These are my notes from the visit to the city education department. They are preparing a tender for their after-school technology clubs. They want a kit for a vibrating marker drawing robot: a small toy that shakes itself across a sheet of paper and scribbles in three colours at once. It needs no steering and no programming. They expect to take about 1,000 kits a year.

Bidders' samples will be compared side by side, each built by a teacher with glue, hand tools and a soldering iron. Every one must come out alike without measuring or jigs, and pupils should be able to see how it works.

- **Markers:** the clubs' own stock, 133 mm long with the cap on. The barrel is 8.2 mm across, with an 11 mm grip that ends in a shoulder 50 mm from the cap's end. The cap is about 12 mm wide and reaches 3 mm past the nib. Dry markers get replaced.
- **Shaking:** about 2,400 times a minute on fresh cells. It should still wander on partly spent ones.
- **Supply:** AA cells, 3 V, about 0.75 W, and 2 hours of drawing from a set. A pupil starts and stops it by hand.
- **Storage:** built and capped, in a compartment 160 by 160 mm and 150 mm high.
- **Mass:** 200 g at most, with cells and markers.
- **Handling:** a child will lean on it, say 50 N.
- **Safety:** EN IEC 62115 for electric toys. If a moving part is blocked with the power on, bare metal may get no more than 45 K warmer than the room. A short in the wiring must do no harm.
- **Place:** indoors, dry, on paper on a smooth table.

On our side, we are a small shop for laser-cut electronics kits. We can't have a mould made for this run, and all our packing and preparation is by hand.

# The design

Positions are from the middle of the three markers: x to the right, y to the rear, heights from the table with the caps on.

**Making 155 g hop**

1. **The shake must beat the weight.** I budget 155 g, or 1.52 N. At 2,400 rpm (251 rad/s), two M4 nuts of about 0.75 g at radii of 33 and 34 mm give 50 g mm. They pull with 50e-6 × 251² = 3.2 N, twice the weight. At the 200 g limit the ratio would still be 1.6.

2. **The markers are the legs.** The alternative is a body on its own feet, with markers sliding in guides. An uncapped marker weighs about 5 g, so it would press on the paper with only 0.05 N. As a leg it carries about 0.5 N. Three legs always stand, while a fourth would rock. They sit on a 65 mm radius, 112.6 mm apart.

3. **The shaft lies level.** With an upright shaft the nuts would pull only sideways and swing the body in circles of about 50/155 = 0.3 mm radius. A level shaft unloads the tips on every turn, so the robot hops and drifts.

4. **A propeller carries the nuts.** A bare arm has little drag, so the motor would run up towards its free 5,400 rpm. There the same nuts pull 16 N, ten times the weight. Blades hold the speed down, and pupils can see them work. I buy a stock 80 mm nylon propeller, since we can't make a mould. Epoxy holds the nuts on one roughened blade, each pulling 1.6 N on about 80 mm², or 0.02 MPa. That is little for epoxy, but it grips nylon poorly and a loose nut would fly off at 8 m/s, so the bond must be tested with long runs and knocks before release. For strength I take 5 N on that blade.

5. **The motor is a 140 size with a 7 ohm winding, driving directly.** I estimate the load at 0.9 mN m at 2,400 rpm, against 1.0 rated and 1.6 stalled. A 3 ohm winding could take 3²/3 = 3 W when blocked, while this one takes at most 3²/7 = 1.3 W.

**Holding a motor that is shaken from outside its bearings**

6. **Two plates hold the can.** They stand 9 mm apart between centres, and the nuts turn about 25 mm ahead of the front one. The rear plate therefore takes 3.2 × 25/9 = 9 N and the front one 12 N. One 3 mm plate would have almost no length against that tilt. The seats are 20.9 mm for a 21 mm can, and the front one sees 12/(20.9 × 3) = 0.2 MPa.

7. **A yoke fixes the motor's place.** Friction may fade as the can warms. The yoke hooks both ends of the motor with 0.2 mm of total play, and a tooth enters the end cap's notch. Its foot fills the 6 mm gap between the plates. The can then stands 4.5 mm out of the front plate without measuring.

8. **The propeller clears the frame.** Its blades pass the lower plate's hollow front edge by about 4.3 mm, or 3.5 mm when the weighted blade bends at speed, and their tips stay about 12 mm sideways from the front barrels.

**A frame that lines itself up**

9. **All boards are 3 mm MDF.** The lower plate carries everything. Two deck layers stiffen it round a 42 × 17 mm window and give a hand a place to press. An under plate closes the window from below. A tie post and key hold the plate and deck together to within 0.2 mm while the glue sets, and a second key keeps the motor plates from lifting out. Slots are 3.2 mm wide, and glue fills the play.

10. **The cells hang underneath, behind the propeller.** On the deck, a 58 mm holder would run into the tie post and raise the heaviest load. Below, the cells balance the motor, and their middle, at y = 26, lies between the three tips. A two-layer pad gives the screws 6 mm of board before they reach the under plate. A strap keeps hops from shaking the cells out.

**Keeping the markers upright**

11. **Each marker wears a tape wrap in a toothed hole.** The tooth tips leave 11.5 mm and squeeze a wrap wound to 11.9 mm. A slit runs from each hole to the arm's end. Friction alone could slip under a hop, which I estimate at 20 N upward and 6 N sideways.

12. **A board ring takes the push.** It is 3 mm thick and 13.1 mm across, rests on the marker's shoulder and stops under the teeth, so it sets the frame's height. A collar of tape would set it by the width of a strip cut by hand. The ring's 8.5 mm bore lets it slip over the marker's plug. Closed 13.2 mm holes below the teeth resist tilting. The rear socket is 12 mm long, and a tape collar on the marker's grip fills its lower half. The front ones are only 6 mm, so a tape skirt braces each.

**Wiring**

13. **One loop, no board.** Current runs from the holder through a resettable fuse and a rocker switch on the right arm to the motor and back. The fuse is soldered to the holder's plus contact, since a lead ahead of it would have only its insulation against a short. Tape covers both. The splice on the fuse's other leg lies only 1 mm from that contact, and a touch would bypass the fuse, so the splice gets a turn of tape of its own first; that turn isn't in the model yet. The leads are 1.2 mm across. A cable tie on the pad's ear takes the pull of the fuse's lead, and a capacitor across the tags damps brush noise. The fuse holds 0.9 A and trips at 1.8 A, so it acts on a short only. Running and blocked currents, about 0.24 and 0.39 A, lie too close together for a fuse to separate.

**How the pieces are made**

- The 16 boards in each kit are laser-cut. At 1,000 kits this needs no tooling, and it asks for flat shapes joined by slots.
- The lower plate also has a 22 mm slot in its rear arm, and the front motor plate a small ear.
- Motor, propeller, nuts, switch, holder, fuse, screws, strap and tape are bought. The markers come from the clubs' stock.
- We glue the nuts to the propeller in our shop, with a template, before we pack the kit.

**Order of assembly**

1. Put the tie post up through the lower plate, add both deck layers and key them.
2. Lay the motor in the yoke. Press on the rear plate, fit the top spacer, press on the front plate and solder the capacitor.
3. Glue this unit into the lower plate and key it underneath, from the front.
4. Glue on the under plate, then the pad. The holder's screws and a taped marker keep the pad in line.
5. Snap in the switch, lay the strap in the pad and screw on the holder. Solder the fuse to the plus contact, wire up, wrap the splice in tape, then tape the fuse over and tie its lead.
6. Press on the propeller, which comes with its nuts, with the shaft's rear end supported.
7. Slip a ring down to each marker's shoulder and wind the tape. Push the markers up until their rings meet the teeth, then lay the front skirts.
8. Fit the cells and close the strap.

For service, the strap opens for new cells. A dry marker pulls out downward, after its skirt is peeled if it is a front one, and the new one takes over its ring and is taped afresh. The motor can't be taken out of the glued frame; I accept that for a place that needs no measuring.

**Check against the brief**

- **Three colours, clubs' markers:** met, and a dry marker can be replaced with fresh tape.
- **Pupils see how it works:** met. The motor, propeller and nuts stand in the open. But the blade tips pass at 0.04 × 251 = 10 m/s and can strike a child's fingers. A see-through guard must cover them and reach almost to the paper, so that a hand leaning on it can't tip the robot forward; its mass and effect on the drag have to be worked out.
- **Alike without measuring:** met for the motor. Met for the frame's height, 50 + 3 = 53 mm to the lower plate, which the shoulders and the laser-cut rings set. The rings have 8.5 - 8.2 = 0.3 mm of play on the barrel and 13.2 - 13.1 = 0.1 mm in the frame. Their fit is to be tested, as play there lets the marker tilt. The wraps are wound by hand until they fit, so their grip is to be tested. Met for the nuts, as we glue them on in our shop: the stock blade has no marks for them, and 1 mm of radius changes the pull by 3%. Our template must hold them within 0.3 mm, or 0.3 × 3 = 0.9% of the pull, and it adds handwork.
- **2,400 a minute:** to be tested; it rests on the estimated drag.
- **Partly spent cells:** to be tested. I expect 2,000 rpm at 2.4 V, which still pulls 2.2 N against 1.52 N. If the guard and feet bring the robot to 200 g, it weighs 1.96 N and the ratio is only 2.2/1.96 = 1.12, so they must be kept light and be on the robot for this test.
- **3 V and 0.75 W:** 3 × 0.24 = 0.72 W by estimate; to be tested.
- **2 hours:** met by calculation. It takes 0.24 × 2 = 0.48 Ah, and an AA alkaline cell holds about 2 Ah, of which roughly half comes before it falls to 1.2 V, or 2.4 V for the pair.
- **Started and stopped by hand:** met, by the rocker switch.
- **Teacher's tools:** met. The steps above take glue, a soldering iron and hand tools such as a screwdriver and crimping pliers.
- **Indoors and dry:** met, as standard MDF is made for dry rooms.
- **Compartment:** met, at 139 mm wide, 131 mm long with the propeller, and 133 mm high. The guard may add up to 160 - 131 = 29 mm at the front.
- **200 g:** met as drawn, at about 161 g with the caps, which weigh 4.5 g and come off for drawing. The guard and feet may add up to 200 - 161 = 39 g.
- **50 N hand:** missed along the rear half of the deck's sides and round its rear corners. These edges lie outside the line between two legs, so a push there tips the robot over. Two feet beside the deck's rear half, just clear of the paper, must catch the frame; their reach, their strength and their clearance during a hop have to be worked out, and they add mass. Elsewhere on the deck it is to be tested. Pressed at the middle of the deck's rear edge, the rear leg takes 50 × 71.5/97.5 = 37 N. At the rear arm's slot, the 18.4 × 9 mm of board below sees 37 × 17.6/248 = 2.6 MPa, which is little against the 23 MPa that EN 622-5 asks of MDF this thin in bending. The right front arm is weaker, as the switch cuts into it, and a push on the deck's right front corner puts about 30 N on it. The nibs need the same test.
- **Blocked propeller, 45 K:** to be tested. About 0.39² × 7 = 1.1 W, falling to 0.95 W as the winding heats up, should warm the can by 32 to 38 K, a thin margin.
- **Short circuit:** no lead is left ahead of the fuse, and tape covers the plus contact. Beyond the fuse it is to be tested, with the rest of EN IEC 62115. A tripped fuse gets hot, so the test must take in its tape and the holder's wall behind it. The tape sticks to the fuse and its splice but poorly to the holder's polypropylene, so the test must also show that it stays over the contact while the robot hops.
- **Weak spot:** the short front sockets. I estimate that a hop could tilt a front marker by 2.7 to 4.5 degrees without its skirt, depending on its play, so the skirts must be stuck down well.

**A robot that can still tip and strike**

The model that follows has neither the guard nor the two feet yet. Both hold up its release.

design.py (build123d, millimetres) builds the pieces and their assembly, and ends with product, the parts list, where each made piece names the folder of its shop programs. Its other words: bodies: what moves as one, the first standing still; joins: how the copies of a body hold; joints: a tree, each at 0 in the pose drawn; holds_by: the pair that keeps a setting, or hand, or load; lifted: off the floor for this move; flexible: thin and springy; stops: copies that meet at the end of a range; cables: drawn only; order: each copy with the way it comes from, and how far; show: about six seconds of the product at work; comes_out: pulls right out; bends: pressed aside as the other moves; in_place: wound, tied or threaded where it sits; yearly: how many are made in a year; spec: the ratings, loads, sizes and flows of such a product; drives: what moves each axis. Part 1 of 2:

FILE: design.py
"""Pinta Robot: an MDF kit that stands on three markers and scribbles as its unbalanced propeller shakes it."""
import math

from build123d import *


# The origin lies on the paper amid the three markers; the propeller faces -Y.

# Board and its joints
BOARD = 3  # set to each batch as measured
PLAY = 0.2  # in every slot and eye; glue fills it
SLOT = BOARD + PLAY
EYE_W = 7
KEY_W = EYE_W - PLAY
KEY_HEAD_W, KEY_HEAD_L, KEY_LEAD = 12, 4, 0.5

# Lower plate
MARKER_CIRCLE = 65  # radius
GREEN_AT, BROWN_AT, BLUE_AT = -30, 90, 210
PLATE_Z = 50 + BOARD  # on the board rings that lie on the markers' shoulders, at 50
PLATE_TOP = PLATE_Z + BOARD
ARM_R = 13
FRONT_EDGE_R, SIDE_EDGE_R = 100, 190
GRIP_HOLE_R, TOOTH_R, TOOTH_CIRCLE, TEETH = 7.5, 1.5, 7.25, 6
SLIT_W = 3
SPARE_SLOT_W, SPARE_SLOT_Y = 22, 49
LEAD_HOLE_D, LEAD_HOLE_AT = 4, (23, -9)

# Deck: two layers on the lower plate, and the window's floor under it
DECK_W, DECK_L, DECK_R, DECK_Y, DECK_LAYERS = 56, 42, 7, 18, 2
DECK_TOP = PLATE_TOP + DECK_LAYERS * BOARD
WINDOW_W, WINDOW_L, WINDOW_R, WINDOW_Y = 42, 17, 3, 15.5
UNDER_FRONT = [(12, -12), (12, -5), (30, -5), (30, 13), (47, -14)]  # its right half, up to the front ring
UNDER_SIDE = [(36, 12), (12, 56)]  # from the front ring to the rear one
UNDER_R, FORK_Y = 4, -7
RING_BORE, RING_R = 13.2, 9.2  # closed rings under the toothed holes keep the markers upright
FRONT_RING_ARC, REAR_RING_FROM = (180, 395), 15
UNDER_Z = PLATE_Z - BOARD
POST_W, POST_Y, POST_RISE, POST_R = 14, 31.5, 7, 1
POST_HEAD_W = 22

# Motor plates
SHAFT_Z = 80
CHEEK_R = 18.5
LUG_W, LUG_H, LUG_R, NECK_R = 18.5, 23, 4.5, 4
EAR_R, EAR_AT = 3, (19.5, 4)  # on the front plate's right side
FRONT_CHEEK_Y, REAR_CHEEK_Y = -19, -10
CHEEK_GAP = REAR_CHEEK_Y - FRONT_CHEEK_Y - BOARD
CHEEK_TENON_L = BOARD + POST_RISE  # keyed under the lower plate
SPACER_W, SPACER_TENON_W, SPACER_RISE = 17, 8, 17.5
YOKE_BEAM, YOKE_HOOK, YOKE_TOOTH = 4, 4, 1.1  # under the motor

# Motor, size 140, and its capacitor
MOTOR_Y = -25  # face of the can
CAN_D, CAN_L, CAN_WALL, CAN_EDGE_R = 21, 20.5, 0.6, 2
CAN_SEAT_D = CAN_D - 0.1  # the board gives, and grips the can
NOSE_D, NOSE_L = 6.2, 1.6
FACE_HOLE_D, FACE_HOLES = 1.8, [(6.2, 0), (4.6, 130)]  # radius and angle of each pair
MOTOR_L, TAIL_D, TAIL_L, END_WALL, END_SPIGOT = 25, 8, 2, 1.2, 1.5
END_NOTCH_W, END_NOTCH = 3.2, 1.2
BUSH_D, BUSH_L = 5, 2
FRONT_BUSH_Z, REAR_BUSH_Z = NOSE_L - CAN_WALL - BUSH_L, -MOTOR_L + END_WALL - BUSH_L
SHAFT_D, SHAFT_L, SHAFT_OUT = 2, 38, 11
KNURL_D, KNURL_L, KNURL_RIDGES = 2.15, 5, 12  # bites 0.1 into the propeller's bore
MAGNET_BORE, MAGNET_L, MAGNET_ARC = 14.2, 12, 130
CORE_D, CORE_L, CORE_Z, POLES = 13.4, 9, -9.5, 3
COMMUTATOR_D, COMMUTATOR_L = 4.4, 6
END_FLOAT, ROTOR_BORE = 0.15, SHAFT_D - 0.02  # core and commutator are pressed on the shaft
BRUSH_T, BRUSH_W, BRUSH_Z, TAG_R, TAG_L = 0.2, 2, -21.5, 7, 3
BRUSH_X = COMMUTATOR_D / 2 - 0.15  # so that it presses
CAPACITOR_D, CAPACITOR_T, CAPACITOR_R, CAPACITOR_LEG_D = 4.5, 2, 8, 0.5

# Propeller, a stock hobby part, with its axis along Z and the hub's rim at 0
PROP_Y = -38.5  # 4.3 from the lower plate's edge, and 3.5 when the weighted blade bends at speed
BLADES, BLADE_T, BLADE_EDGE_R, BLADE_BLEND_R = 4, 1.3, 0.35, 0.8
BLADE_OUTLINE = [(6, 5.2), (14, 13), (23.5, 17.8), (32, 18.3), (38.3, 11.3), (40, -0.5), (34.2, -13.4), (26.6, -16.2), (20.5, -10.8), (14, -7.2), (7, -4.2)]
BLADE_ROOT_R, BLADE_TIP_R = 10, 40
BLADE_RISE = [(-36, 0.3, 0.2), (-15, 0.6, 1.1), (6, 1.4, 3.6), (27, 3, 7.8), (48, 5.8, 13.8)]  # angle; the back's height at root and tip
HUB_R, HUB_SKIRT, HUB_H, HUB_WALL = 10, 5, 14, 1.4
DRAFT = 1
STEM_D, STEM_L = 4.6, 10.5
RIB_T, RIB_Z, RIB_ROOT_R = 0.7, 6, 0.4  # from the stem to the dome
BORE_D, BORE_LEAD = 1.95, 0.3  # for the motor's knurled 2 mm shaft
BORE_L = STEM_L + SHAFT_OUT - (MOTOR_Y - PROP_Y)
WEIGHTED_BLADE = -90

# Unbalance: two nuts ISO 4032 M4 in a bead of glue
NUT_AF, NUT_H, NUT_THREAD = 7, 3.2, 4
NUTS = [(33, -8.5, 15), (34, 6.5, 0)]  # radius, angle on the blade, and turn
GLUE_D, GLUE_BED, GLUE_RISE = 10.5, 0.3, 0.6

# Markers
MARKER_L, BARREL_D, BARREL_WALL = 133, 8.2, 0.7
NOSE_Z, CONE_L, CONE_TIP_D = 10, 16, 4.4
PLUG_D, PLUG_HEAD, PLUG_L = 8.4, 2, 6
NIB_D, NIB_Z, NIB_L, NIB_POINT = 2.8, 3, 31, 4
WICK_Z, WICK_D = NOSE_Z + CONE_L + 2, 6.6
CAP_L, CAP_FOOT_W, CAP_MOUTH_W, CAP_FLOOR = 40, 12.4, 11, 1.5
CAP_SEAM, SHOULDER_Z = 0.2, 50  # above the cap the barrel is as wide as the cap's mouth
SHOULDER_RING_D, SHOULDER_RING_BORE = RING_BORE - 0.1, PLUG_D + 0.1  # slips over the plug and down to the shoulder
CAP_BORE, CAP_RIBS, CAP_RIB_D, CAP_RIB_L, CAP_RIB_Z = BARREL_D + 0.4, 6, 0.8, 3, CAP_L - 4
BEAD_R, BEAD_SINK = 0.3, 0.12

# Insulating tape
TAPE_W = 18
WRAP_D, WRAP_STEP = 11.6, 2  # wound to 11.9, which the teeth squeeze; drawn as squeezed
LOOSE_TURN_T, LOOSE_TURN_H = 0.3, 4
COLLAR_D = RING_BORE + 0.1  # on the rear marker's grip, wound from a strip until it is a push fit in the pad
BAND_D, BAND_Z = 9.6, 90.5
LEFT_SKIRT = [(0, 3, 10, 8.2), (1.5, 2.6, 9.4, 7.6), (5, 1.2, 7.6, 6.7), (10, 0.4, 6.7, 6.3), (14.5, 0, 6.2, 6.2)]  # height, offset and half axes
RIGHT_SKIRT = [(0, 5, 8, 7.5), (1.5, 4.7, 7.6, 6.4), (5, 4.6, 6.6, 4.8), (17.5, 5, 5.6, 3.6)]
LEFT_SKIRT_AT, RIGHT_SKIRT_AT = 245, 150
LEFT_HEM, RIGHT_HEM = (13, (55, 0, 0)), (11, (0, -30, 0))  # the tape's upper edge runs aslant: its height on the marker's axis, and its tilt
LIP_ARC, LIP_T = 50, 0.4  # the left skirt's end, folded over the arm's edge
FUSE_TAPE_L, FUSE_TAPE_T, FUSE_TAPE_AT = 11.5, 3.1, (2.7, 1.25)  # its middle, from the plus contact

# Rocker switch KCD11, in its 13.6 x 8.6 cut-out on the right arm
SWITCH_R = 43
SWITCH_CUT_L, SWITCH_CUT_W = 13.6, 8.6
SWITCH_L, SWITCH_W, SWITCH_DEPTH = 13.4, 8.4, 8
BEZEL_L, BEZEL_W, BEZEL_H = 15, 10.5, 1.8
ROCKER_L, ROCKER_W, ROCKER_H, ROCKER_DROP, ROCKER_TILT = 9.2, 6.2, 3.4, 1.5, 12
PIVOT_D, PIVOT_Z = 1.4, 0.5
SWITCH_TAG_L, SWITCH_TAG_PITCH = 3.5, 5
WING_OUT, WING_L = 0.6, 4

# Holder for two AA cells (IEC LR6) under the frame
HOLDER_L, HOLDER_W, HOLDER_H, HOLDER_FLOOR, HOLDER_WALL, HOLDER_R = 58, 32, 16, 2.5, 1.5, 5
HOLDER_Y = 26
CELL_D, CELL_L, CELL_PITCH, CELL_PLAY = 14.3, 50.3, 14.8, 0.1
CELL_Z = HOLDER_FLOOR + CELL_D / 2 + CELL_PLAY
EYELET_D, EYELET_HEAD_D, EYELET_HEAD = 2.4, 5, 0.6
CONTACT_Y = HOLDER_L / 2 - HOLDER_WALL - EYELET_HEAD
SPRING_L, SPRING_WIRE, SPRING_PRESS = 2 * CONTACT_Y - CELL_L, 0.5, 0.2
BRIDGE_T = 0.3
FERRULE_D, FERRULE_L = 2, 6
FUSE_D, FUSE_T, FUSE_LEG_D, FUSE_PITCH, FUSE_RISE = 7, 2.6, 0.5, 5, 2  # flat on the holder's front, between its contacts
FUSE_LEGS = [(FUSE_RISE - FUSE_PITCH / 2, EYELET_HEAD + FUSE_LEG_D / 2),  # height and distance out: on the plus contact
             (FUSE_RISE + FUSE_PITCH / 2, FUSE_T - EYELET_HEAD - FUSE_LEG_D / 2)]  # and in the splice
SCREW_D, SCREW_L, SCREW_HEAD_D, SCREW_HEAD_H, SCREW_POINT = 3, 10, 6, 1.5, 3.6
PILOT_D = 2.2
SCREWS = [(side * CELL_PITCH / 2, HOLDER_Y) for side in (-1, 1)]  # the holder's own holes, one under the middle of each cell
STRAP_W, STRAP_T, STRAP_LAP, STRAP_Y = 10, 1.2, 22, 11

# Pad of two layers for the holder's screws, with an ear that the fuse's lead is tied to and a tail round the rear marker
PAD_W, PAD_FRONT, PAD_REAR, PAD_R, PAD_LAYERS = 42, -5, 39, 2, 2
PAD_Z = UNDER_Z - PAD_LAYERS * BOARD
ANCHOR_W, ANCHOR_L, ANCHOR_BAR, ANCHOR_EYE_W = 10, 8, 3.5, 4
ANCHOR_X, ANCHOR_Y = (ANCHOR_W - PAD_W) / 2, PAD_FRONT - ANCHOR_L + ANCHOR_BAR / 2  # middle of the ear's bar
TIE_W, TIE_T, TIE_HEAD_W, TIE_HEAD_H = 2.5, 1, 4.5, 3.5
LEAD_D = 1.2

STANDING = (Align.CENTER, Align.CENTER, Align.MIN)
HANGING = (Align.CENTER, Align.CENTER, Align.MAX)
RISING = (Align.CENTER, Align.MIN)
FALLING = (Align.CENTER, Align.MAX)


def polar(radius, angle):
    return radius * math.cos(math.radians(angle)), radius * math.sin(math.radians(angle))


def corners_near(sketch, points):
    return [sketch.vertices().sort_by_distance((x, y, 0))[0] for x, y in points]


# ---------------------------------------------------------------- laser-cut MDF


def deck_cutouts():
    """The window and the slot for the tie post: the same in every layer."""
    with BuildSketch() as cutouts:
        with Locations((0, WINDOW_Y)):
            RectangleRounded(WINDOW_W, WINDOW_L, WINDOW_R)
        with Locations((0, POST_Y)):
            Rectangle(POST_W + PLAY, SLOT)
    return cutouts.sketch


def make_lower_plate():
    half_side, inradius = polar(MARKER_CIRCLE, 30)
    cutouts = deck_cutouts()
    with BuildPart() as plate:
        with BuildSketch():
            # Three round arm ends, joined by hollow arcs
            with BuildLine():
                ends = []
                for facing, radius in ((-90, FRONT_EDGE_R), (30, SIDE_EDGE_R), (150, SIDE_EDGE_R)):
                    centre = Vector(polar(inradius + math.sqrt((radius + ARM_R) ** 2 - half_side**2), facing))
                    arms = [Vector(polar(MARKER_CIRCLE, facing + turn)) for turn in (-60, 60)]
                    ends.append([arm + (centre - arm).normalized() * ARM_R for arm in arms])
                    RadiusArc(*ends[-1], radius)
                for before, after in zip(ends, ends[1:] + ends[:1]):
                    RadiusArc(before[1], after[0], -ARM_R)
            make_face()
            # Toothed marker holes, slit to the arm's end
            with PolarLocations(MARKER_CIRCLE, 3, GREEN_AT):
                Circle(GRIP_HOLE_R, mode=Mode.SUBTRACT)
                Rectangle(ARM_R + 1, SLIT_W, align=(Align.MIN, Align.CENTER), mode=Mode.SUBTRACT)
                with PolarLocations(TOOTH_CIRCLE, TEETH, 180 / TEETH):
                    Circle(TOOTH_R)
            add(cutouts, mode=Mode.SUBTRACT)
            with Locations((0, FRONT_CHEEK_Y), (0, REAR_CHEEK_Y)):
                Rectangle(POST_W + PLAY, SLOT, mode=Mode.SUBTRACT)
            with Locations((0, SPARE_SLOT_Y)):
                Rectangle(SPARE_SLOT_W, SLOT, mode=Mode.SUBTRACT)
            with PolarLocations(SWITCH_R, 1, GREEN_AT):
                Rectangle(SWITCH_CUT_L, SWITCH_CUT_W, mode=Mode.SUBTRACT)
            with Locations(LEAD_HOLE_AT):
                Circle(LEAD_HOLE_D / 2, mode=Mode.SUBTRACT)
        extrude(amount=BOARD)
    return plate.part


def make_deck():
    cutouts = deck_cutouts()
    with BuildPart() as layer:
        with BuildSketch():
            with Locations((0, DECK_Y)):
                RectangleRounded(DECK_W, DECK_L, DECK_R)
            add(cutouts, mode=Mode.SUBTRACT)
        extrude(amount=BOARD)
    return layer.part


def make_under_plate():
    green, brown = polar(MARKER_CIRCLE, GREEN_AT), polar(MARKER_CIRCLE, BROWN_AT)
    with BuildPart() as plate:
        with BuildSketch() as outline:
            with BuildLine():
                front = CenterArc(green, RING_R, FRONT_RING_ARC[0], FRONT_RING_ARC[1] - FRONT_RING_ARC[0])
                rear = CenterArc(brown, RING_R, REAR_RING_FROM, BROWN_AT - REAR_RING_FROM)
                Polyline(front @ 1, *UNDER_SIDE, rear @ 0)
                Polyline(rear @ 1, (0, UNDER_FRONT[0][1]), *UNDER_FRONT, front @ 0)
            make_face()
            fillet(corners_near(outline, UNDER_FRONT[2:3]), UNDER_R)
            fillet(corners_near(outline, UNDER_FRONT[:1]), POST_R)
            mirror(about=Plane.YZ)
            with PolarLocations(MARKER_CIRCLE, 3, GREEN_AT):
                Circle(RING_BORE / 2, mode=Mode.SUBTRACT)
            with Locations((0, FORK_Y)):  # a fork on the rear motor plate's tenon sets the rings under the holes
                Rectangle(POST_W + PLAY, POST_W, align=FALLING, mode=Mode.SUBTRACT)
            with Locations((0, POST_Y)):  # takes the tie post's head flush
                Rectangle(POST_HEAD_W + PLAY, SLOT, mode=Mode.SUBTRACT)
            with Locations(*SCREWS):
                Circle(PILOT_D / 2, mode=Mode.SUBTRACT)
        extrude(amount=BOARD)
    return plate.part


def make_holder_pad():
    with BuildPart() as pad:
        with BuildSketch() as outline:
            with Locations((0, PAD_FRONT)):
                Rectangle(PAD_W, PAD_REAR - PAD_FRONT, align=RISING)
            with Locations((ANCHOR_X, PAD_FRONT)):
                Rectangle(ANCHOR_W, ANCHOR_L, align=FALLING)
            with Locations((0, PAD_REAR)):  # the tail lengthens the rear marker's socket, which has no tape skirt to brace it
                Rectangle(2 * RING_R, MARKER_CIRCLE - PAD_REAR, align=RISING)
            fillet([corner for corner in outline.vertices() if corner.Y < MARKER_CIRCLE - 1], PAD_R)
            with Locations((0, MARKER_CIRCLE)):
                Circle(RING_R)
                Circle(RING_BORE / 2, mode=Mode.SUBTRACT)
            with Locations((ANCHOR_X, ANCHOR_Y + ANCHOR_BAR / 2)):
                Rectangle(ANCHOR_EYE_W, BOARD, align=RISING, mode=Mode.SUBTRACT)
            with Locations((0, STRAP_Y)):  # the cell strap passes behind the holder
                Rectangle(HOLDER_W + 2 * (STRAP_T + PLAY), STRAP_W + 2 * PLAY, mode=Mode.SUBTRACT)
            with Locations(*SCREWS):
                Circle(PILOT_D / 2, mode=Mode.SUBTRACT)
        extrude(amount=BOARD)
    return pad.part


def make_tie_post():
    grip = DECK_TOP - PLATE_Z
    with BuildPart() as post:
        with BuildSketch() as outline:
            Rectangle(POST_W, grip + POST_RISE, align=RISING)
            fillet(outline.vertices().group_by(Axis.Y)[-1], POST_R)
            Rectangle(POST_HEAD_W, BOARD, align=FALLING)
            with Locations((0, grip)):
                Rectangle(EYE_W, SLOT, align=RISING, mode=Mode.SUBTRACT)
        extrude(amount=BOARD)
    return post.part


def key(length):
    """A tongue with a lead-in, and a head to push on."""
    with BuildPart() as part:
        with BuildSketch() as outline:
            Rectangle(KEY_W, length, align=FALLING)
            chamfer(outline.vertices().group_by(Axis.Y)[0], KEY_LEAD)
            Rectangle(KEY_HEAD_W, KEY_HEAD_L, align=RISING)
            fillet(outline.vertices().group_by(Axis.Y)[-1], POST_R)
        extrude(amount=BOARD)
    return part.part


def make_deck_key():
    return key(BOARD + KEY_LEAD)


def make_motor_key():
    return key(CHEEK_GAP + 2 * BOARD + 2 * KEY_LEAD)


def motor_plate(ear):
    """Drawn about the motor's axis, with Y up."""
    foot = PLATE_TOP - SHAFT_Z
    neck_y = math.sqrt(CHEEK_R**2 - (LUG_W / 2) ** 2)
    with BuildPart() as plate:
        with BuildSketch() as outline:
            Circle(CHEEK_R)
            Rectangle(2 * CHEEK_R, -foot, align=FALLING)
            Rectangle(LUG_W, LUG_H, align=RISING)
            fillet(outline.vertices().group_by(Axis.Y)[-1], LUG_R)
            fillet(corners_near(outline, [(-LUG_W / 2, neck_y), (LUG_W / 2, neck_y)]), NECK_R)
            if ear:
                with Locations(EAR_AT):
                    Circle(EAR_R)
            with Locations((0, foot)):
                Rectangle(POST_W, CHEEK_TENON_L, align=FALLING)
            fillet(outline.vertices().group_by(Axis.Y)[0], POST_R)
            with Locations((0, foot - BOARD)):
                Rectangle(EYE_W, SLOT, align=FALLING, mode=Mode.SUBTRACT)
            with Locations((0, SPACER_RISE)):
                Rectangle(SPACER_TENON_W + PLAY, SLOT, mode=Mode.SUBTRACT)
            Circle(CAN_SEAT_D / 2, mode=Mode.SUBTRACT)  # takes the can of a 140 motor
            Rectangle(SLOT, CAN_D / 2 + YOKE_BEAM + PLAY, align=FALLING, mode=Mode.SUBTRACT)  # notch for the yoke
        extrude(amount=BOARD)
    return plate.part


def make_front_motor_plate():
    return motor_plate(ear=True)


def make_rear_motor_plate():
    return motor_plate(ear=False)


def make_top_spacer():
    with BuildPart() as spacer:
        with BuildSketch() as outline:
            Rectangle(SPACER_TENON_W, CHEEK_GAP + 2 * BOARD)
            chamfer(outline.vertices(), KEY_LEAD)
            Rectangle(SPACER_W, CHEEK_GAP)
        extrude(amount=BOARD)
    return spacer.part


def make_motor_yoke():
    """Two hooks hold the motor by its ends, and the foot is shut in between the motor plates. X runs back from the can's face, Y up from its axis."""
    bed, length = -(CAN_D + PLAY) / 2, MOTOR_L + PLAY
    with BuildPart() as yoke:
        with BuildSketch() as outline:
            with Locations((MOTOR_L / 2, bed)):
                Rectangle(length + 2 * YOKE_HOOK, YOKE_BEAM, align=FALLING)
                with GridLocations(length + YOKE_HOOK, 0, 2, 1):
                    Rectangle(YOKE_HOOK, YOKE_HOOK, align=RISING)
            with Locations((CAN_L + KEY_LEAD, bed)):  # a tooth in the end cap's notch keeps the tags level
                Rectangle(MOTOR_L - CAN_L, YOKE_TOOTH, align=(Align.MIN, Align.MIN))
            with Locations(((FRONT_CHEEK_Y + REAR_CHEEK_Y) / 2 - MOTOR_Y, bed)):
                Rectangle(CHEEK_GAP, SHAFT_Z + bed - PLATE_TOP, align=FALLING)
            tips, _, _, underside, _ = reversed(outline.vertices().group_by(Axis.Y))
            ends = underside.sort_by(Axis.X)
            chamfer([*tips, ends[0], ends[-1]], KEY_LEAD)
        extrude(amount=BOARD)
    return yoke.part


def make_shoulder_ring():
    """Lies on a marker's shoulder, under the lower plate's teeth, and so sets the frame's height."""
    with BuildPart() as ring:
        with BuildSketch():
            Circle(SHOULDER_RING_D / 2)
            Circle(SHOULDER_RING_BORE / 2, mode=Mode.SUBTRACT)
        extrude(amount=BOARD)
    return ring.part


# ---------------------------------------------------------------- propeller and unbalance


def blade_back(row, radius):
    """Height of the blade's back on one row of BLADE_RISE: straight from root to tip."""
    _, root, tip = row
    return root + (tip - root) * (radius - BLADE_ROOT_R) / (BLADE_TIP_R - BLADE_ROOT_R)


def radial_plane(angle):
    return Plane.XZ.rotated((0, 0, angle))


def blade_sheet(low, high):
    """The cambered, twisted sheet of one blade, from low to high above the blade's back."""
    inner, outer = HUB_R / 2, BLADE_TIP_R + 4
    with BuildPart() as sheet:
        for row in BLADE_RISE:
            with BuildSketch(radial_plane(row[0])):
                near, far = blade_back(row, inner), blade_back(row, outer)
                Polygon((inner, near + low), (outer, far + low), (outer, far + high), (inner, near + high), align=None)
        loft()
    return sheet.part


def dome(inset):
    """The hub's drafted skirt and dome, inset from the outside."""
    rim = HUB_R - inset
    waist = rim - HUB_SKIRT * math.tan(math.radians(DRAFT))
    with BuildPart() as hub:
        with BuildSketch(Plane.XZ):
            with BuildLine():
                Polyline((0, HUB_H - inset), (0, 0), (rim, 0), (waist, HUB_SKIRT))
                EllipticalCenterArc((0, HUB_SKIRT), waist, HUB_H - inset - HUB_SKIRT, start_angle=0, arc_size=90)
            make_face()
        revolve(axis=Axis.Z)
    return hub.part


def make_propeller():
    sheet, outside, middle, room = blade_sheet(0, BLADE_T), dome(0), dome(HUB_WALL / 2), dome(HUB_WALL)
    with BuildPart() as blade:
        with BuildSketch(Plane.XY.offset(-1)):
            with BuildLine():
                Spline(*BLADE_OUTLINE)
                Line(BLADE_OUTLINE[-1], BLADE_OUTLINE[0])
            make_face()
        extrude(amount=HUB_H + 2, dir=(0, 0, 1))
        add(sheet, mode=Mode.INTERSECT)
        fillet(blade.edges().sort_by(SortBy.LENGTH)[-2:], BLADE_EDGE_R)
    with BuildPart() as ribs:
        with BuildSketch(Plane.XY.offset(RIB_Z)):
            with PolarLocations(0, BLADES, 180 / BLADES):
                Rectangle(HUB_R, RIB_T, align=(Align.MIN, Align.CENTER))
        extrude(amount=HUB_H - RIB_Z, taper=-DRAFT / 2)
        add(middle, mode=Mode.INTERSECT)
    with BuildPart() as propeller:
        add(outside)
        with PolarLocations(0, BLADES):
            add(blade.part)
        add(room, mode=Mode.SUBTRACT)
        add(ribs.part)
        # The stem runs from the dome back to the motor's shaft
        with BuildSketch(Plane.XZ):
            length = STEM_L + HUB_H - HUB_WALL / 2
            flare = length * math.tan(math.radians(DRAFT / 2))
            Polygon((BORE_D / 2 + BORE_LEAD, -STEM_L), (STEM_D / 2, -STEM_L), (STEM_D / 2 + flare, length - STEM_L), (0, length - STEM_L),
                    (0, BORE_L - STEM_L), (BORE_D / 2, BORE_L - STEM_L), (BORE_D / 2, BORE_LEAD - STEM_L), align=None)
        revolve(axis=Axis.Z)
        in_dome = [edge for edge in propeller.edges() if edge.center().Z > HUB_SKIRT + RIB_ROOT_R and middle.is_inside(edge.center())]
        fillet([edge for edge in in_dome if edge.bounding_box().size.Y > 0.1 and edge.is_interior], RIB_ROOT_R)
        on_hub = [edge for edge in propeller.edges().filter_by(GeomType.BSPLINE) if outside.shell().distance_to(edge @ 0.5) < 0.01]
        fillet([edge for edge in on_hub if edge.length > HUB_R / 3], BLADE_BLEND_R)  # the blades' roots
    return propeller.part


def nut_seats():
    """Where each nut lies on the blade's face, in the propeller's coordinates."""
    sheet, seats = blade_sheet(0, BLADE_T), []
    for radius, angle, turn in NUTS:
        hits = sheet.find_intersection_points(Axis((*polar(radius, angle), 0), (0, 0, 1)))
        point, normal = max(hits, key=lambda hit: hit[0].Z)
        seats.append(Plane(point + normal * GLUE_BED, x_dir=Vector(0, 1, 0).cross(normal), z_dir=normal).location * Rot(0, 0, turn))
    return seats


def make_nut():
    corner = NUT_AF / math.sqrt(3)
    bevel = (corner - NUT_AF / 2) * math.tan(math.radians(30))
    with BuildPart() as nut:
        with BuildSketch():
            RegularPolygon(NUT_AF / 2, 6, major_radius=False)
        extrude(amount=NUT_H)
        with BuildSketch(Plane.XZ):
            Polygon((NUT_THREAD / 2, 0), (NUT_AF / 2 - 0.1, 0), (corner + 0.1, bevel + 0.1), (corner + 0.1, NUT_H - bevel - 0.1),
                    (NUT_AF / 2 - 0.1, NUT_H), (NUT_THREAD / 2, NUT_H), align=None)
        revolve(axis=Axis.Z, mode=Mode.INTERSECT)
    return nut.part


def make_glue_bead():
    seats, behind = nut_seats(), blade_sheet(-3, BLADE_T)
    with BuildPart() as drop:
        with Locations((0, 0, GLUE_RISE)):
            Cylinder(GLUE_D / 2, 2, align=HANGING)
        fillet(drop.edges().sort_by(Axis.Z)[-1], 1)
    with BuildPart() as bead:
        with Locations(*seats):
            add(drop.part)
        for seat in seats:
            with BuildSketch(Plane(seat)):
                RegularPolygon(NUT_AF / 2, 6, major_radius=False)
            extrude(amount=NUT_H, mode=Mode.SUBTRACT)
        add(behind, mode=Mode.SUBTRACT)
    return bead.part


# ---------------------------------------------------------------- motor, with its shaft along Z and its face at 0


def make_motor_can():
    with BuildPart() as can:
        Cylinder(CAN_D / 2, CAN_L, align=HANGING)
        fillet(can.edges().sort_by(Axis.Z)[-1], CAN_EDGE_R)
        offset(amount=-CAN_WALL, openings=can.faces().sort_by(Axis.Z)[0])
        Cylinder(NOSE_D / 2, NOSE_L, align=STANDING)
        fillet(can.edges().sort_by(Axis.Z)[-1], CAN_WALL)
        with Locations((0, 0, FRONT_BUSH_Z)):
            Cylinder(BUSH_D / 2, BUSH_L, align=STANDING, mode=Mode.SUBTRACT)
        Cylinder(SHAFT_D / 2 + 0.4, NOSE_L, align=STANDING, mode=Mode.SUBTRACT)
        for radius, angle in FACE_HOLES:
            with PolarLocations(radius, 2, angle):
                Cylinder(FACE_HOLE_D / 2, CAN_WALL, align=HANGING, mode=Mode.SUBTRACT)
    return can.part


def make_motor_magnet():
    with BuildPart() as magnet:
        with BuildSketch(radial_plane(-MAGNET_ARC / 2)):
            with Locations((MAGNET_BORE / 2, CORE_Z)):
                Rectangle((CAN_D - MAGNET_BORE) / 2 - CAN_WALL, MAGNET_L, align=(Align.MIN, Align.CENTER))
        revolve(axis=Axis.Z, revolution_arc=MAGNET_ARC)
    return magnet.part


def make_motor_bush():
    with BuildPart() as bush:
        Cylinder(BUSH_D / 2, BUSH_L, align=STANDING)
        Cylinder(SHAFT_D / 2 + 0.02, BUSH_L, align=STANDING, mode=Mode.SUBTRACT)
    return bush.part


def make_motor_brush():
    """A leaf that lies on the commutator, and its solder tag through the end cap."""
    with BuildPart() as brush:
        with Locations((BRUSH_X, -TAG_R, BRUSH_Z)):
            Box(BRUSH_T, TAG_R + 1.5, BRUSH_W, align=(Align.MIN, Align.MIN, Align.CENTER))
        with Locations((BRUSH_X, -TAG_R, -MOTOR_L - TAG_L)):
            Box(BRUSH_T, BRUSH_W, BRUSH_Z + MOTOR_L + TAG_L, align=(Align.MIN,) * 3)
    return brush.part


def make_motor_end_cap():
    brush, bore = make_motor_brush(), CAN_D / 2 - CAN_WALL
    with BuildPart() as cap:
        with BuildSketch(Plane.XZ):
            floor, tail, rim = -MOTOR_L + END_WALL, -MOTOR_L - TAIL_L, -CAN_L + END_SPIGOT
            Polygon((SHAFT_D / 2 + 0.4, tail), (TAIL_D / 2, tail), (TAIL_D / 2, -MOTOR_L), (CAN_D / 2 - 0.8, -MOTOR_L), (CAN_D / 2 - 0.1, -MOTOR_L + 0.7),
                    (CAN_D / 2 - 0.1, -CAN_L), (bore, -CAN_L), (bore, rim), (bore - END_WALL, rim), (bore - END_WALL, floor), (BUSH_D / 2, floor),
                    (BUSH_D / 2, REAR_BUSH_Z), (SHAFT_D / 2 + 0.4, REAR_BUSH_Z), align=None)
        revolve(axis=Axis.Z)
        with Locations((0, 0, -CAN_L)), PolarLocations(CAN_D / 2, 2):  # two notches in the rim
            Box(2 * END_NOTCH, END_NOTCH_W, MOTOR_L - CAN_L, align=HANGING, mode=Mode.SUBTRACT)
        with PolarLocations(0, 2):
            add(brush, mode=Mode.SUBTRACT)
    return cap.part


def make_capacitor():
    """A ceramic disc across the motor's tags, against brush noise."""
    brush = make_motor_brush()
    middle = Vector(CAPACITOR_R, 0, -MOTOR_L - TAG_L + CAPACITOR_LEG_D)
    with BuildPart() as capacitor:
        with Locations(middle):
            Cylinder(CAPACITOR_D / 2, CAPACITOR_T)
        fillet(capacitor.edges().filter_by(GeomType.CIRCLE), 0.7)
        for side in (-1, 1):
            start = middle - Vector(0, side)
            leg = Vector(side * (BRUSH_X + BRUSH_T / 2), side * (BRUSH_W / 2 - TAG_R), middle.Z) - start
            with BuildSketch(Plane(start, z_dir=leg)):
                Circle(CAPACITOR_LEG_D / 2)
            extrude(amount=leg.length - 0.1)
        with PolarLocations(0, 2):
            add(brush, mode=Mode.SUBTRACT)
    return capacitor.part


def make_motor_shaft():
    with BuildPart() as shaft:
        with Locations((0, 0, SHAFT_OUT)):
            Cylinder(SHAFT_D / 2, SHAFT_L, align=HANGING)
        chamfer(shaft.edges().filter_by(GeomType.CIRCLE), 0.2)
        with BuildSketch(Plane.XY.offset(SHAFT_OUT - 1)):  # straight knurl, behind a plain lead-in
            with PolarLocations(KNURL_D / 2 - 0.2, KNURL_RIDGES):
                RegularPolygon(0.2, 3)
        extrude(amount=-KNURL_L)
        with Locations((0, 0, FRONT_BUSH_Z - END_FLOAT)):  # thrust collar
            Cylinder(SHAFT_D, 1, align=HANGING)
    return shaft.part


def make_rotor_core():  # a stack of laminations
    with BuildPart() as core:
        with BuildSketch(Plane.XY.offset(CORE_Z)):
            Circle(CORE_D / 2)
            Circle(CORE_D / 2 - 0.9, mode=Mode.SUBTRACT)
            with PolarLocations(CORE_D / 2, POLES, 180 / POLES):
                Rectangle(3, 1.6, mode=Mode.SUBTRACT)
            with PolarLocations(0, POLES):
                Rectangle(CORE_D / 2 - 0.5, 2, align=(Align.MIN, Align.CENTER))
            Circle(SHAFT_D)
            Circle(ROTOR_BORE / 2, mode=Mode.SUBTRACT)
        extrude(amount=CORE_L / 2, both=True)
    return core.part


def make_rotor_coil():
    with BuildPart() as coil:
        with BuildSketch(Plane.YZ.offset(SHAFT_D + 0.1)):
            with Locations((0, CORE_Z)):
                RectangleRounded(6, CORE_L + 4.5, 2.2)
                Rectangle(2, CORE_L, mode=Mode.SUBTRACT)
        extrude(amount=2.8)
        fillet(coil.faces().sort_by(Axis.X)[-1].outer_wire().edges(), 0.8)
    return coil.part


def make_commutator():  # three segments on an insulating hub
    with BuildPart() as commutator:
        with BuildSketch(Plane.XY.offset(REAR_BUSH_Z + BUSH_L + END_FLOAT)):
            Circle(COMMUTATOR_D / 2)
            Circle(ROTOR_BORE / 2, mode=Mode.SUBTRACT)
            with PolarLocations(COMMUTATOR_D / 2, POLES, 90):  # gaps between the segments
                Rectangle(1, 0.3, mode=Mode.SUBTRACT)
        extrude(amount=COMMUTATOR_L)
    return commutator.part


# ---------------------------------------------------------------- markers and tape


def make_marker_barrel():
    outer, inner, shoulder, top = BARREL_D / 2, BARREL_D / 2 - BARREL_WALL, NOSE_Z + CONE_L, MARKER_L - PLUG_HEAD
    with BuildPart() as barrel:
        with BuildSketch(Plane.XZ):
            Polygon((NIB_D / 2, NOSE_Z), (CONE_TIP_D / 2, NOSE_Z), (outer, shoulder), (outer, top), (inner, top), (inner, WICK_Z),
                    (NIB_D / 2 + 1, WICK_Z), (NIB_D / 2, NOSE_Z + CONE_L / 3), align=None)
            with Locations((outer - BEAD_SINK, CAP_RIB_Z - BEAD_R)):  # the cap's ribs click over this bead
                Circle(BEAD_R)
            with Locations((outer, CAP_L + CAP_SEAM)):  # the finger grip, whose shoulder carries the ring
                Rectangle((CAP_MOUTH_W - BARREL_D) / 2, SHOULDER_Z - CAP_L - CAP_SEAM, align=(Align.MIN, Align.MIN))
        revolve(axis=Axis.Z)
    return barrel.part


def make_marker_plug():
    inner, seat = BARREL_D / 2 - BARREL_WALL, MARKER_L - PLUG_HEAD
    with BuildPart() as plug:
        with BuildSketch(Plane.XZ):
            with BuildLine():
                edge = (PLUG_D / 2, seat + PLUG_HEAD / 3)
                Polyline((0, MARKER_L), (0, seat), (inner - BARREL_WALL, seat), (inner - BARREL_WALL, seat - PLUG_L), (inner, seat - PLUG_L),
                         (inner, seat), (PLUG_D / 2, seat), edge)
                TangentArc((0, MARKER_L), edge, tangent=(1, 0))
            make_face()
        revolve(axis=Axis.Z)
        with Locations((0, 0, MARKER_L - 0.4)):  # the gate's pip
            Sphere(0.7)
    return plug.part


def make_marker_nib():
    with BuildPart() as nib:
        with BuildSketch(Plane.XZ):
            Polygon((0, NIB_Z), (0.4, NIB_Z), (NIB_D / 2, NIB_Z + NIB_POINT), (NIB_D / 2, NIB_Z + NIB_L), (0, NIB_Z + NIB_L), align=None)
        revolve(axis=Axis.Z)
    return nib.part


def make_ink_reservoir():
    with BuildPart() as wick:
        with Locations((0, 0, WICK_Z)):
            Cylinder(WICK_D / 2, MARKER_L - PLUG_HEAD - PLUG_L - WICK_Z, align=STANDING)
            Cylinder(NIB_D / 2, NIB_Z + NIB_L - WICK_Z, align=STANDING, mode=Mode.SUBTRACT)
    return wick.part


def make_marker_cap():
    """Three-cornered and well rounded at its closed end, narrower and nearly round at its mouth."""
    with BuildPart() as cap:
        for height, width, flat, corner in ((0, CAP_FOOT_W, 0.46, 0.36), (CAP_L, CAP_MOUTH_W, 0.49, 0.47)):
            with BuildSketch(Plane.XY.offset(height)) as section:
                RegularPolygon(flat * width, 3, major_radius=False)
                fillet(section.vertices(), corner * width)
        loft()
        fillet(cap.edges().group_by(Axis.Z)[0], 1)
        with BuildSketch(Plane.XZ):  # the bore seals and stops on the barrel's cone
            seat = ((CONE_TIP_D + BARREL_D) / 4, NOSE_Z + CONE_L / 2)
            Polygon((0, CAP_FLOOR), (seat[0], CAP_FLOOR), seat, (CAP_BORE / 2, NOSE_Z + CONE_L), (CAP_BORE / 2, CAP_L), (0, CAP_L), align=None)
        revolve(axis=Axis.Z, mode=Mode.SUBTRACT)
        with Locations((0, 0, CAP_RIB_Z)), PolarLocations((BARREL_D + CAP_RIB_D) / 2, CAP_RIBS):  # ribs that catch behind the barrel's bead
            Cylinder(CAP_RIB_D / 2, CAP_RIB_L, align=STANDING)
    return cap.part


def make_tape_band():
    with BuildPart() as band:
        Cylinder(BAND_D / 2, TAPE_W, align=STANDING)
        Cylinder(BARREL_D / 2, TAPE_W, align=STANDING, mode=Mode.SUBTRACT)
    return band.part


def tape_wrap(loose_turn=False):
    """Turns of tape that fill the toothed hole, wound down to the ring on the marker's shoulder. The lower plate's underside rests on the ring, at 0."""
    with BuildPart() as wrap:
        Cylinder(WRAP_D / 2, TAPE_W if loose_turn else TAPE_W - WRAP_STEP, align=STANDING)
        if loose_turn:  # the last turn stands clear of the barrel
            with Locations((0, 0, TAPE_W)):
                Cylinder(WRAP_D / 2 - LOOSE_TURN_T, LOOSE_TURN_H, align=HANGING, mode=Mode.SUBTRACT)
        else:
            Cylinder(WRAP_D / 2 - 0.6, TAPE_W, align=STANDING)
        Cylinder(BARREL_D / 2, 2 * TAPE_W, mode=Mode.SUBTRACT)
    return wrap.part


def make_left_tape_wrap():
    return tape_wrap(loose_turn=True)


def make_right_tape_wrap():
    return tape_wrap()


def make_rear_tape_wrap():
    return tape_wrap()


def make_rear_tape_collar():
    """Fills the pad's holes round the rear marker's grip."""
    with BuildPart() as collar:
        Cylinder(COLLAR_D / 2, PAD_LAYERS * BOARD, align=STANDING)
        Cylinder(CAP_MOUTH_W / 2 - 0.05, PAD_LAYERS * BOARD, align=STANDING, mode=Mode.SUBTRACT)  # wound tight, so that it grips
    return collar.part


def tape_skirt(rows, hem, over_edge=False):
    """Tape drawn from the wrap down onto the arm, whose face lies at 0; its creases are left out"""
    with BuildPart() as skirt:
        for height, shift, length, width in rows:
            with BuildSketch(Plane.XY.offset(height)):
                with Locations((shift, 0)):
                    Ellipse(length, width)
        loft()
        split(bisect_by=Plane(Location((0, 0, hem[0]), hem[1])), keep=Keep.BOTTOM)
        if over_edge:
            with BuildSketch(radial_plane(-LIP_ARC / 2)):
                Polygon((GRIP_HOLE_R + 1, 0), (ARM_R, 0), (ARM_R, -BOARD), (ARM_R + LIP_T, -BOARD), (ARM_R + LIP_T, LIP_T), (GRIP_HOLE_R + 1, 1.2), align=None)
            revolve(axis=Axis.Z, revolution_arc=LIP_ARC)
        Cylinder(WRAP_D / 2, TAPE_W, align=STANDING, mode=Mode.SUBTRACT)
    return skirt.part


def make_left_tape_skirt():
    return tape_skirt(LEFT_SKIRT, LEFT_HEM, over_edge=True)


def make_right_tape_skirt():
    return tape_skirt(RIGHT_SKIRT, RIGHT_HEM)


def make_fuse():
    """A radial resettable fuse, lying flat on the holder's front with one leg on the plus contact, at 0, and one in the splice."""
    with BuildPart() as fuse:
        with Locations((CELL_PITCH / 2, FUSE_RISE, FUSE_T / 2)):
            Cylinder(FUSE_D / 2, FUSE_T)
        fillet(fuse.edges().filter_by(GeomType.CIRCLE), 0.5)
        with BuildSketch(Plane.YZ):
            with Locations(*FUSE_LEGS):
                Circle(FUSE_LEG_D / 2)
        extrude(amount=CELL_PITCH / 2)
    return fuse.part


def make_fuse_tape():
    """Tape pressed over the fuse, its splice and the plus contact, against the holder's front; drawn solid."""
    fuse = make_fuse()
    with BuildPart() as tape:
        with BuildSketch():
            with Locations(FUSE_TAPE_AT):
                Rectangle(TAPE_W, FUSE_TAPE_L)
        extrude(amount=FUSE_TAPE_T)
        chamfer(tape.edges().group_by(Axis.Z)[-1], 1)
        Cylinder(EYELET_HEAD_D / 2, EYELET_HEAD + FUSE_LEG_D + 0.2, align=STANDING, mode=Mode.SUBTRACT)  # the contact and its solder
        for length, across in ((-FERRULE_L, LEAD_D), (FERRULE_L, FERRULE_D)):
            with BuildSketch(Plane.YZ.offset(-FERRULE_L / 2)):
                with Locations(FUSE_LEGS[1]):
                    Circle(across / 2)
            extrude(amount=length, mode=Mode.SUBTRACT)
        add(fuse, mode=Mode.SUBTRACT)
    return tape.part


def make_splice():
    """As crimped: the lead's strands fill its first half, and a leg of the fuse its second."""
    with BuildPart() as ferrule:
        with BuildSketch(Plane.YZ):
            Circle(FERRULE_D / 2)
        extrude(amount=FERRULE_L)
        with BuildSketch(Plane.YZ.offset(FERRULE_L)):
            Circle(FUSE_LEG_D / 2)
        extrude(amount=-FERRULE_L / 2, mode=Mode.SUBTRACT)
    return ferrule.part


# ---------------------------------------------------------------- switch, with the panel's face at 0


def make_switch_tag():
    with BuildPart() as tag:
        Box(0.5, 2.8, SWITCH_TAG_L + 2, align=STANDING)
    return tag.part


def make_switch_body():
    tilt, tag = math.radians(ROCKER_TILT), make_switch_tag()
    floor = PIVOT_Z - ROCKER_L / 2 * math.sin(tilt) - ROCKER_DROP * math.cos(tilt)
    with BuildPart() as body:
        Box(BEZEL_L, BEZEL_W, BEZEL_H, align=STANDING)
        chamfer(body.edges().group_by(Axis.Z)[-1], 0.4)
        Box(SWITCH_L, SWITCH_W, SWITCH_DEPTH, align=HANGING)
        with BuildSketch(Plane.XZ):  # sprung wings, whose slope takes up the board's thickness
            edge = SWITCH_CUT_L / 2
            wing = [(edge - WING_OUT, WING_OUT - BOARD), (edge + WING_OUT, -WING_OUT - BOARD), (SWITCH_L / 2, -BOARD - WING_L)]
            Polygon(*[(-x, z) for x, z in wing], *reversed(wing), align=None)
        extrude(amount=2, both=True)
        with Locations((0, 0, floor)):
            Box(ROCKER_L + 1.6, ROCKER_W + 0.4, BEZEL_H - floor, align=STANDING, mode=Mode.SUBTRACT)
        with Locations((0, 0, PIVOT_Z)):
            Cylinder(PIVOT_D / 2 + 0.05, ROCKER_W + 1.8, rotation=(90, 0, 0), mode=Mode.SUBTRACT)
        with Locations((0, 0, -SWITCH_DEPTH - SWITCH_TAG_L)), GridLocations(SWITCH_TAG_PITCH, 0, 2, 1):
            add(tag, mode=Mode.SUBTRACT)
    return body.part


def make_switch_rocker():
    half = ROCKER_L / 2
    with BuildPart() as rocker:
        with BuildSketch(Plane.XZ):
            with BuildLine():
                Polyline((-half, ROCKER_H), (-half, -ROCKER_DROP), (half, -ROCKER_DROP), (half, ROCKER_H))
                ThreePointArc((half, ROCKER_H), (0, ROCKER_H - 1), (-half, ROCKER_H))
            make_face()
        extrude(amount=ROCKER_W / 2, both=True)
        Cylinder(PIVOT_D / 2, ROCKER_W + 1.6, rotation=(90, 0, 0))
    return rocker.part


# ---------------------------------------------------------------- supply


def make_cell_holder():
    """Its back lies at 0; the cells lie along Y."""
    inside = HOLDER_L - 2 * HOLDER_WALL
    with BuildPart() as holder:
        with BuildSketch(Plane.XZ) as end:
            Rectangle(HOLDER_W, HOLDER_H, align=RISING)
            fillet(end.vertices().group_by(Axis.Y)[-1], HOLDER_R)
        extrude(amount=HOLDER_L / 2, both=True)
        with BuildSketch(Plane.XZ):  # troughs, whose outer lips clip the cells
            with Locations((0, CELL_Z)), GridLocations(CELL_PITCH, 0, 2, 1):
                Circle(CELL_D / 2 + CELL_PLAY)
            with Locations((0, CELL_Z - 3)):
                Rectangle(CELL_PITCH, HOLDER_H, align=RISING)
            with Locations((0, CELL_Z + 2.8)):
                Rectangle(HOLDER_W, HOLDER_H, align=RISING)
        extrude(amount=inside / 2, both=True, mode=Mode.SUBTRACT)
        with Locations((0, 0, CELL_Z - 3)):  # room for finger and thumb
            Box(HOLDER_W, inside / 3, HOLDER_H, align=STANDING, mode=Mode.SUBTRACT)
        with Locations((0, 0, CELL_Z)), GridLocations(CELL_PITCH, 0, 2, 1):
            Cylinder(EYELET_D / 2, HOLDER_L, rotation=(90, 0, 0), mode=Mode.SUBTRACT)
        with BuildSketch(Plane.XZ.offset(-HOLDER_L / 2)):  # recess for the bridge
            with Locations((0, CELL_Z)):
                SlotCenterToCenter(CELL_PITCH, EYELET_HEAD_D + 0.2)
        extrude(amount=BRIDGE_T, mode=Mode.SUBTRACT)
        with Locations(*[(x, y - HOLDER_Y, HOLDER_FLOOR) for x, y in SCREWS]):
            Cylinder(SCREW_HEAD_D / 2, 2, align=STANDING, mode=Mode.SUBTRACT)
            Cone(SCREW_D / 2, SCREW_HEAD_D / 2, SCREW_HEAD_H, align=HANGING, mode=Mode.SUBTRACT)
            Cylinder(SCREW_D / 2 + 0.15, HOLDER_FLOOR, align=HANGING, mode=Mode.SUBTRACT)
    return holder.part


def make_holder_eyelet():
    """Riveted through the end wall; its inner head, the contact, faces +Z from 0."""
    with BuildPart() as eyelet:
        Cylinder(EYELET_D / 2, HOLDER_WALL + 2 * EYELET_HEAD, align=HANGING)
        with Locations((0, 0, 0), (0, 0, -EYELET_HEAD - HOLDER_WALL)):
            Cylinder(EYELET_HEAD_D / 2, EYELET_HEAD, align=HANGING)
    return eyelet.part


def make_holder_bridge():
    with BuildPart() as bridge:
        with BuildSketch():
            SlotCenterToCenter(CELL_PITCH, EYELET_HEAD_D)
            with GridLocations(CELL_PITCH, 0, 2, 1):
                Circle(EYELET_D / 2, mode=Mode.SUBTRACT)
        extrude(amount=BRIDGE_T)
    return bridge.part


def make_holder_spring():
    """A conical coil of 8 mm free length, drawn pressed against the cell."""
    height = SPRING_L - SPRING_WIRE + SPRING_PRESS
    with BuildPart() as spring:
        with BuildLine() as coil:
            Helix(height / 3, height, EYELET_HEAD_D / 2 - SPRING_WIRE, center=(0, 0, SPRING_WIRE / 2), cone_angle=25)
        with BuildSketch(Plane(coil.line @ 0, z_dir=coil.line % 0)):
            Circle(SPRING_WIRE / 2)
        sweep(path=coil.line, is_frenet=True)
    return spring.part


def make_cell():
    with BuildPart() as cell:
        Cylinder(CELL_D / 2, CELL_L - 1.2, align=STANDING)
        chamfer(cell.edges().filter_by(GeomType.CIRCLE), 0.4)
        Cylinder(2.55, CELL_L, align=STANDING)
    return cell.part


def make_holder_screw():
    with BuildPart() as screw:
        Cone(SCREW_D / 2, SCREW_HEAD_D / 2, SCREW_HEAD_H, align=HANGING)
        Cylinder(SCREW_D / 2, SCREW_L - SCREW_POINT, align=HANGING)
        with Locations((0, 0, -SCREW_L)):
            Cone(0.1, SCREW_D / 2, SCREW_POINT, align=STANDING)
        with PolarLocations(0, 2, angular_range=180):
            Box(3, 0.7, 1, align=HANGING, mode=Mode.SUBTRACT)
    return screw.part


def make_cell_strap():
    """Closed round the holder and its cells, in the holder's coordinates."""
    height = CELL_Z + CELL_D / 2
    with BuildPart() as strap:
        with BuildSketch(Plane.XZ) as loop:
            Rectangle(HOLDER_W, height, align=RISING)
            fillet(loop.vertices().group_by(Axis.Y)[-1], HOLDER_R)
            inside = loop.sketch_local
            offset(amount=STRAP_T)
            add(inside, mode=Mode.SUBTRACT)
            with Locations((0, height + STRAP_T)):  # the lap of hooks on loops
                Rectangle(STRAP_LAP, STRAP_T, align=RISING)
        extrude(amount=STRAP_W / 2, both=True)
    return strap.part


def make_cable_tie():
    """Drawn tight round the ear's bar and the fuse's lead under it; 0 is the middle of the bar's underside."""
    with BuildPart() as tie:
        with BuildSketch(Plane.YZ) as loop:
            with Locations((0, -LEAD_D)):
                Rectangle(ANCHOR_BAR, PAD_LAYERS * BOARD + LEAD_D, align=RISING)
            fillet(loop.vertices().group_by(Axis.Y)[0], LEAD_D)
            inside = loop.sketch_local
            offset(amount=TIE_T)
            add(inside, mode=Mode.SUBTRACT)
        extrude(amount=TIE_W / 2, both=True)
        with Locations((0, -ANCHOR_BAR / 2, 0)):
            Box(TIE_HEAD_W, TIE_HEAD_H, TIE_HEAD_W, align=(Align.CENTER, Align.MAX, Align.MIN))
    return tie.part

# ---------------------------------------------------------------- places


def upright(y, z):
    """A board that stands across the robot, with its middle at y."""
    return Location((0, y + BOARD / 2, z), (90, 0, 0))


def marker_at(angle, z=0, turn=0):
    return Location((*polar(MARKER_CIRCLE, angle), z), (0, 0, turn))


MOTOR = Location((0, MOTOR_Y, SHAFT_Z), (90, 0, 0))
BRUSH_GEAR = MOTOR * Rot(0, 0, 90)
PROPELLER = Location((0, PROP_Y, SHAFT_Z), (90, 0, 0)) * Rot(0, 0, WEIGHTED_BLADE)
SWITCH = Location((*polar(SWITCH_R, GREEN_AT), PLATE_TOP), (0, 0, GREEN_AT))
SWITCH_TAGS = [SWITCH * Pos(side * SWITCH_TAG_PITCH / 2, 0, -SWITCH_DEPTH - SWITCH_TAG_L) for side in (-1, 1)]
HOLDER = Location((0, HOLDER_Y, PAD_Z), (0, 180, 0))
ANCHOR = Location((ANCHOR_X, ANCHOR_Y, PAD_Z))
# Contacts: front left (plus), front right (minus), rear left (minus), rear right (plus)
CONTACTS = [HOLDER * Location((side * CELL_PITCH / 2, end * CONTACT_Y, CELL_Z), (end * 90, 0, 0)) for end in (-1, 1) for side in (1, -1)]
SPRUNG = CONTACTS[1:3]
FUSE = Location((-CELL_PITCH / 2, HOLDER_Y - HOLDER_L / 2, PAD_Z - CELL_Z), (90, 0, 0))  # at the plus contact, on the holder's front
SPLICE = FUSE * Pos(-FERRULE_L / 2, *FUSE_LEGS[1])

if __name__ == "__main__":
    barrel, plug, nib, reservoir, cap = make_marker_barrel(), make_marker_plug(), make_marker_nib(), make_ink_reservoir(), make_marker_cap()
    band, nut, magnet, bush, brush, coil = make_tape_band(), make_nut(), make_motor_magnet(), make_motor_bush(), make_motor_brush(), make_rotor_coil()
    tag, eyelet, spring, cell, screw, splice = make_switch_tag(), make_holder_eyelet(), make_holder_spring(), make_cell(), make_holder_screw(), make_splice()
    deck, pad, ring = make_deck(), make_holder_pad(), make_shoulder_ring()
    assembly = Compound(children=[
        Location((0, 0, PLATE_Z)) * make_lower_plate(),  # Lower plate-1
        *[Location((0, 0, PLATE_TOP + layer * BOARD)) * deck for layer in range(DECK_LAYERS)],  # Deck
        Location((0, 0, UNDER_Z)) * make_under_plate(),  # Under plate-1
        *[Location((0, 0, UNDER_Z - layer * BOARD)) * pad for layer in range(1, PAD_LAYERS + 1)],  # Holder pad
        upright(POST_Y, PLATE_Z) * make_tie_post(),  # Tie post-1
        Location((0, POST_Y + BOARD / 2, DECK_TOP)) * make_deck_key(),  # Deck key-1
        upright(FRONT_CHEEK_Y, SHAFT_Z) * make_front_motor_plate(),  # Front motor plate-1
        upright(REAR_CHEEK_Y, SHAFT_Z) * make_rear_motor_plate(),  # Rear motor plate-1
        Location((0, (FRONT_CHEEK_Y + REAR_CHEEK_Y) / 2, SHAFT_Z + SPACER_RISE - BOARD / 2)) * make_top_spacer(),  # Top spacer-1
        Location((0, FRONT_CHEEK_Y - BOARD / 2, UNDER_Z), (0, 0, 180)) * make_motor_key(),  # Motor key-1
        Location(Plane.YZ.offset(-BOARD / 2)) * Pos(MOTOR_Y, SHAFT_Z) * make_motor_yoke(),  # Motor yoke-1
        MOTOR * make_motor_can(),  # Motor can-1
        *[MOTOR * Rot(0, 0, turn) * magnet for turn in (0, 180)],  # Motor magnet
        *[MOTOR * Pos(0, 0, z) * bush for z in (FRONT_BUSH_Z, REAR_BUSH_Z)],  # Motor bush
        BRUSH_GEAR * make_motor_end_cap(),  # Motor end cap-1
        *[BRUSH_GEAR * Rot(0, 0, turn) * brush for turn in (0, 180)],  # Motor brush
        BRUSH_GEAR * make_capacitor(),  # Suppression capacitor-1
        MOTOR * make_motor_shaft(),  # Motor shaft-1
        MOTOR * make_rotor_core(),  # Rotor core-1
        *[MOTOR * Rot(0, 0, pole * 360 / POLES) * coil for pole in range(POLES)],  # Rotor coil
        BRUSH_GEAR * make_commutator(),  # Commutator-1
        PROPELLER * make_propeller(),  # Propeller-1
        PROPELLER * make_glue_bead(),  # Glue bead-1
        *[PROPELLER * seat * nut for seat in nut_seats()],  # Unbalance nut
        marker_at(BLUE_AT) * barrel,  # Blue marker-1
        marker_at(BLUE_AT) * plug,  # Blue plug-1
        marker_at(BLUE_AT) * nib,  # Blue nib-1
        marker_at(BLUE_AT) * cap,  # Blue cap-1
        marker_at(GREEN_AT) * barrel,  # Green marker-1
        marker_at(GREEN_AT) * plug,  # Green plug-1
        marker_at(GREEN_AT) * nib,  # Green nib-1
        marker_at(GREEN_AT) * cap,  # Green cap-1
        marker_at(BROWN_AT) * barrel,  # Brown marker-1
        marker_at(BROWN_AT) * plug,  # Brown plug-1
        marker_at(BROWN_AT) * nib,  # Brown nib-1
        marker_at(BROWN_AT) * cap,  # Brown cap-1
        *[marker_at(angle) * reservoir for angle in (BLUE_AT, GREEN_AT, BROWN_AT)],  # Ink reservoir
        marker_at(BLUE_AT, PLATE_Z) * make_left_tape_wrap(),  # Left tape wrap-1
        marker_at(GREEN_AT, PLATE_Z) * make_right_tape_wrap(),  # Right tape wrap-1
        marker_at(BROWN_AT, PLATE_Z) * make_rear_tape_wrap(),  # Rear tape wrap-1
        marker_at(BROWN_AT, PAD_Z) * make_rear_tape_collar(),  # Rear tape collar-1
        *[marker_at(angle, SHOULDER_Z) * ring for angle in (BLUE_AT, GREEN_AT, BROWN_AT)],  # Shoulder ring
        marker_at(BLUE_AT, PLATE_TOP, LEFT_SKIRT_AT) * make_left_tape_skirt(),  # Left tape skirt-1
        marker_at(GREEN_AT, PLATE_TOP, RIGHT_SKIRT_AT) * make_right_tape_skirt(),  # Right tape skirt-1
        *[marker_at(angle, BAND_Z) * band for angle in (BLUE_AT, BROWN_AT)],  # Tape band
        SWITCH * make_switch_body(),  # Switch body-1
        SWITCH * Location((0, 0, PIVOT_Z), (0, -ROCKER_TILT, 0)) * make_switch_rocker(),  # Switch rocker-1
        *[place * tag for place in SWITCH_TAGS],  # Switch tag
        HOLDER * make_cell_holder(),  # Cell holder-1
        *[place * eyelet for place in CONTACTS],  # Holder contact
        HOLDER * Location((0, HOLDER_L / 2 - BRIDGE_T, CELL_Z), (-90, 0, 0)) * make_holder_bridge(),  # Holder bridge-1
        *[place * spring for place in SPRUNG],  # Holder spring
        *[place * Pos(0, 0, SPRING_L) * cell for place in SPRUNG],  # AA cell
        *[Location((x, y, PAD_Z - HOLDER_FLOOR), (180, 0, 0)) * screw for x, y in SCREWS],  # Holder screw
        HOLDER * Pos(0, STRAP_Y - HOLDER_Y, 0) * make_cell_strap(),  # Cell strap-1
        ANCHOR * make_cable_tie(),  # Cable tie-1
        FUSE * make_fuse(),  # Resettable fuse-1
        FUSE * make_fuse_tape(),  # Fuse tape-1
        SPLICE * splice,  # Splice-1
    ])

COLOURS = {"Blue": "#2238a8", "Green": "#6db33a", "Brown": "#55302a"}
MOTOR_NAME = "brushed DC motor 140, 21 x 25, 3-6 V, 7 ohm, 5400 rpm at 3 V, knurled 2 mm shaft"
MARKER_NAME = "felt-tip marker 8 x 133"
SWITCH_NAME = "rocker switch KCD11, on-off, 3 A"
HOLDER_NAME = "battery holder 2 x AA, 3 V"
TAPE = {"bought": "PVC insulating tape 18 x 0.15", "material": "PVC", "finish": "black plastic"}
MOTOR_COPIES = ["Motor can-1", "Motor magnet-1", "Motor magnet-2", "Motor bush-1", "Motor bush-2", "Motor end cap-1", "Motor brush-1", "Motor brush-2"]
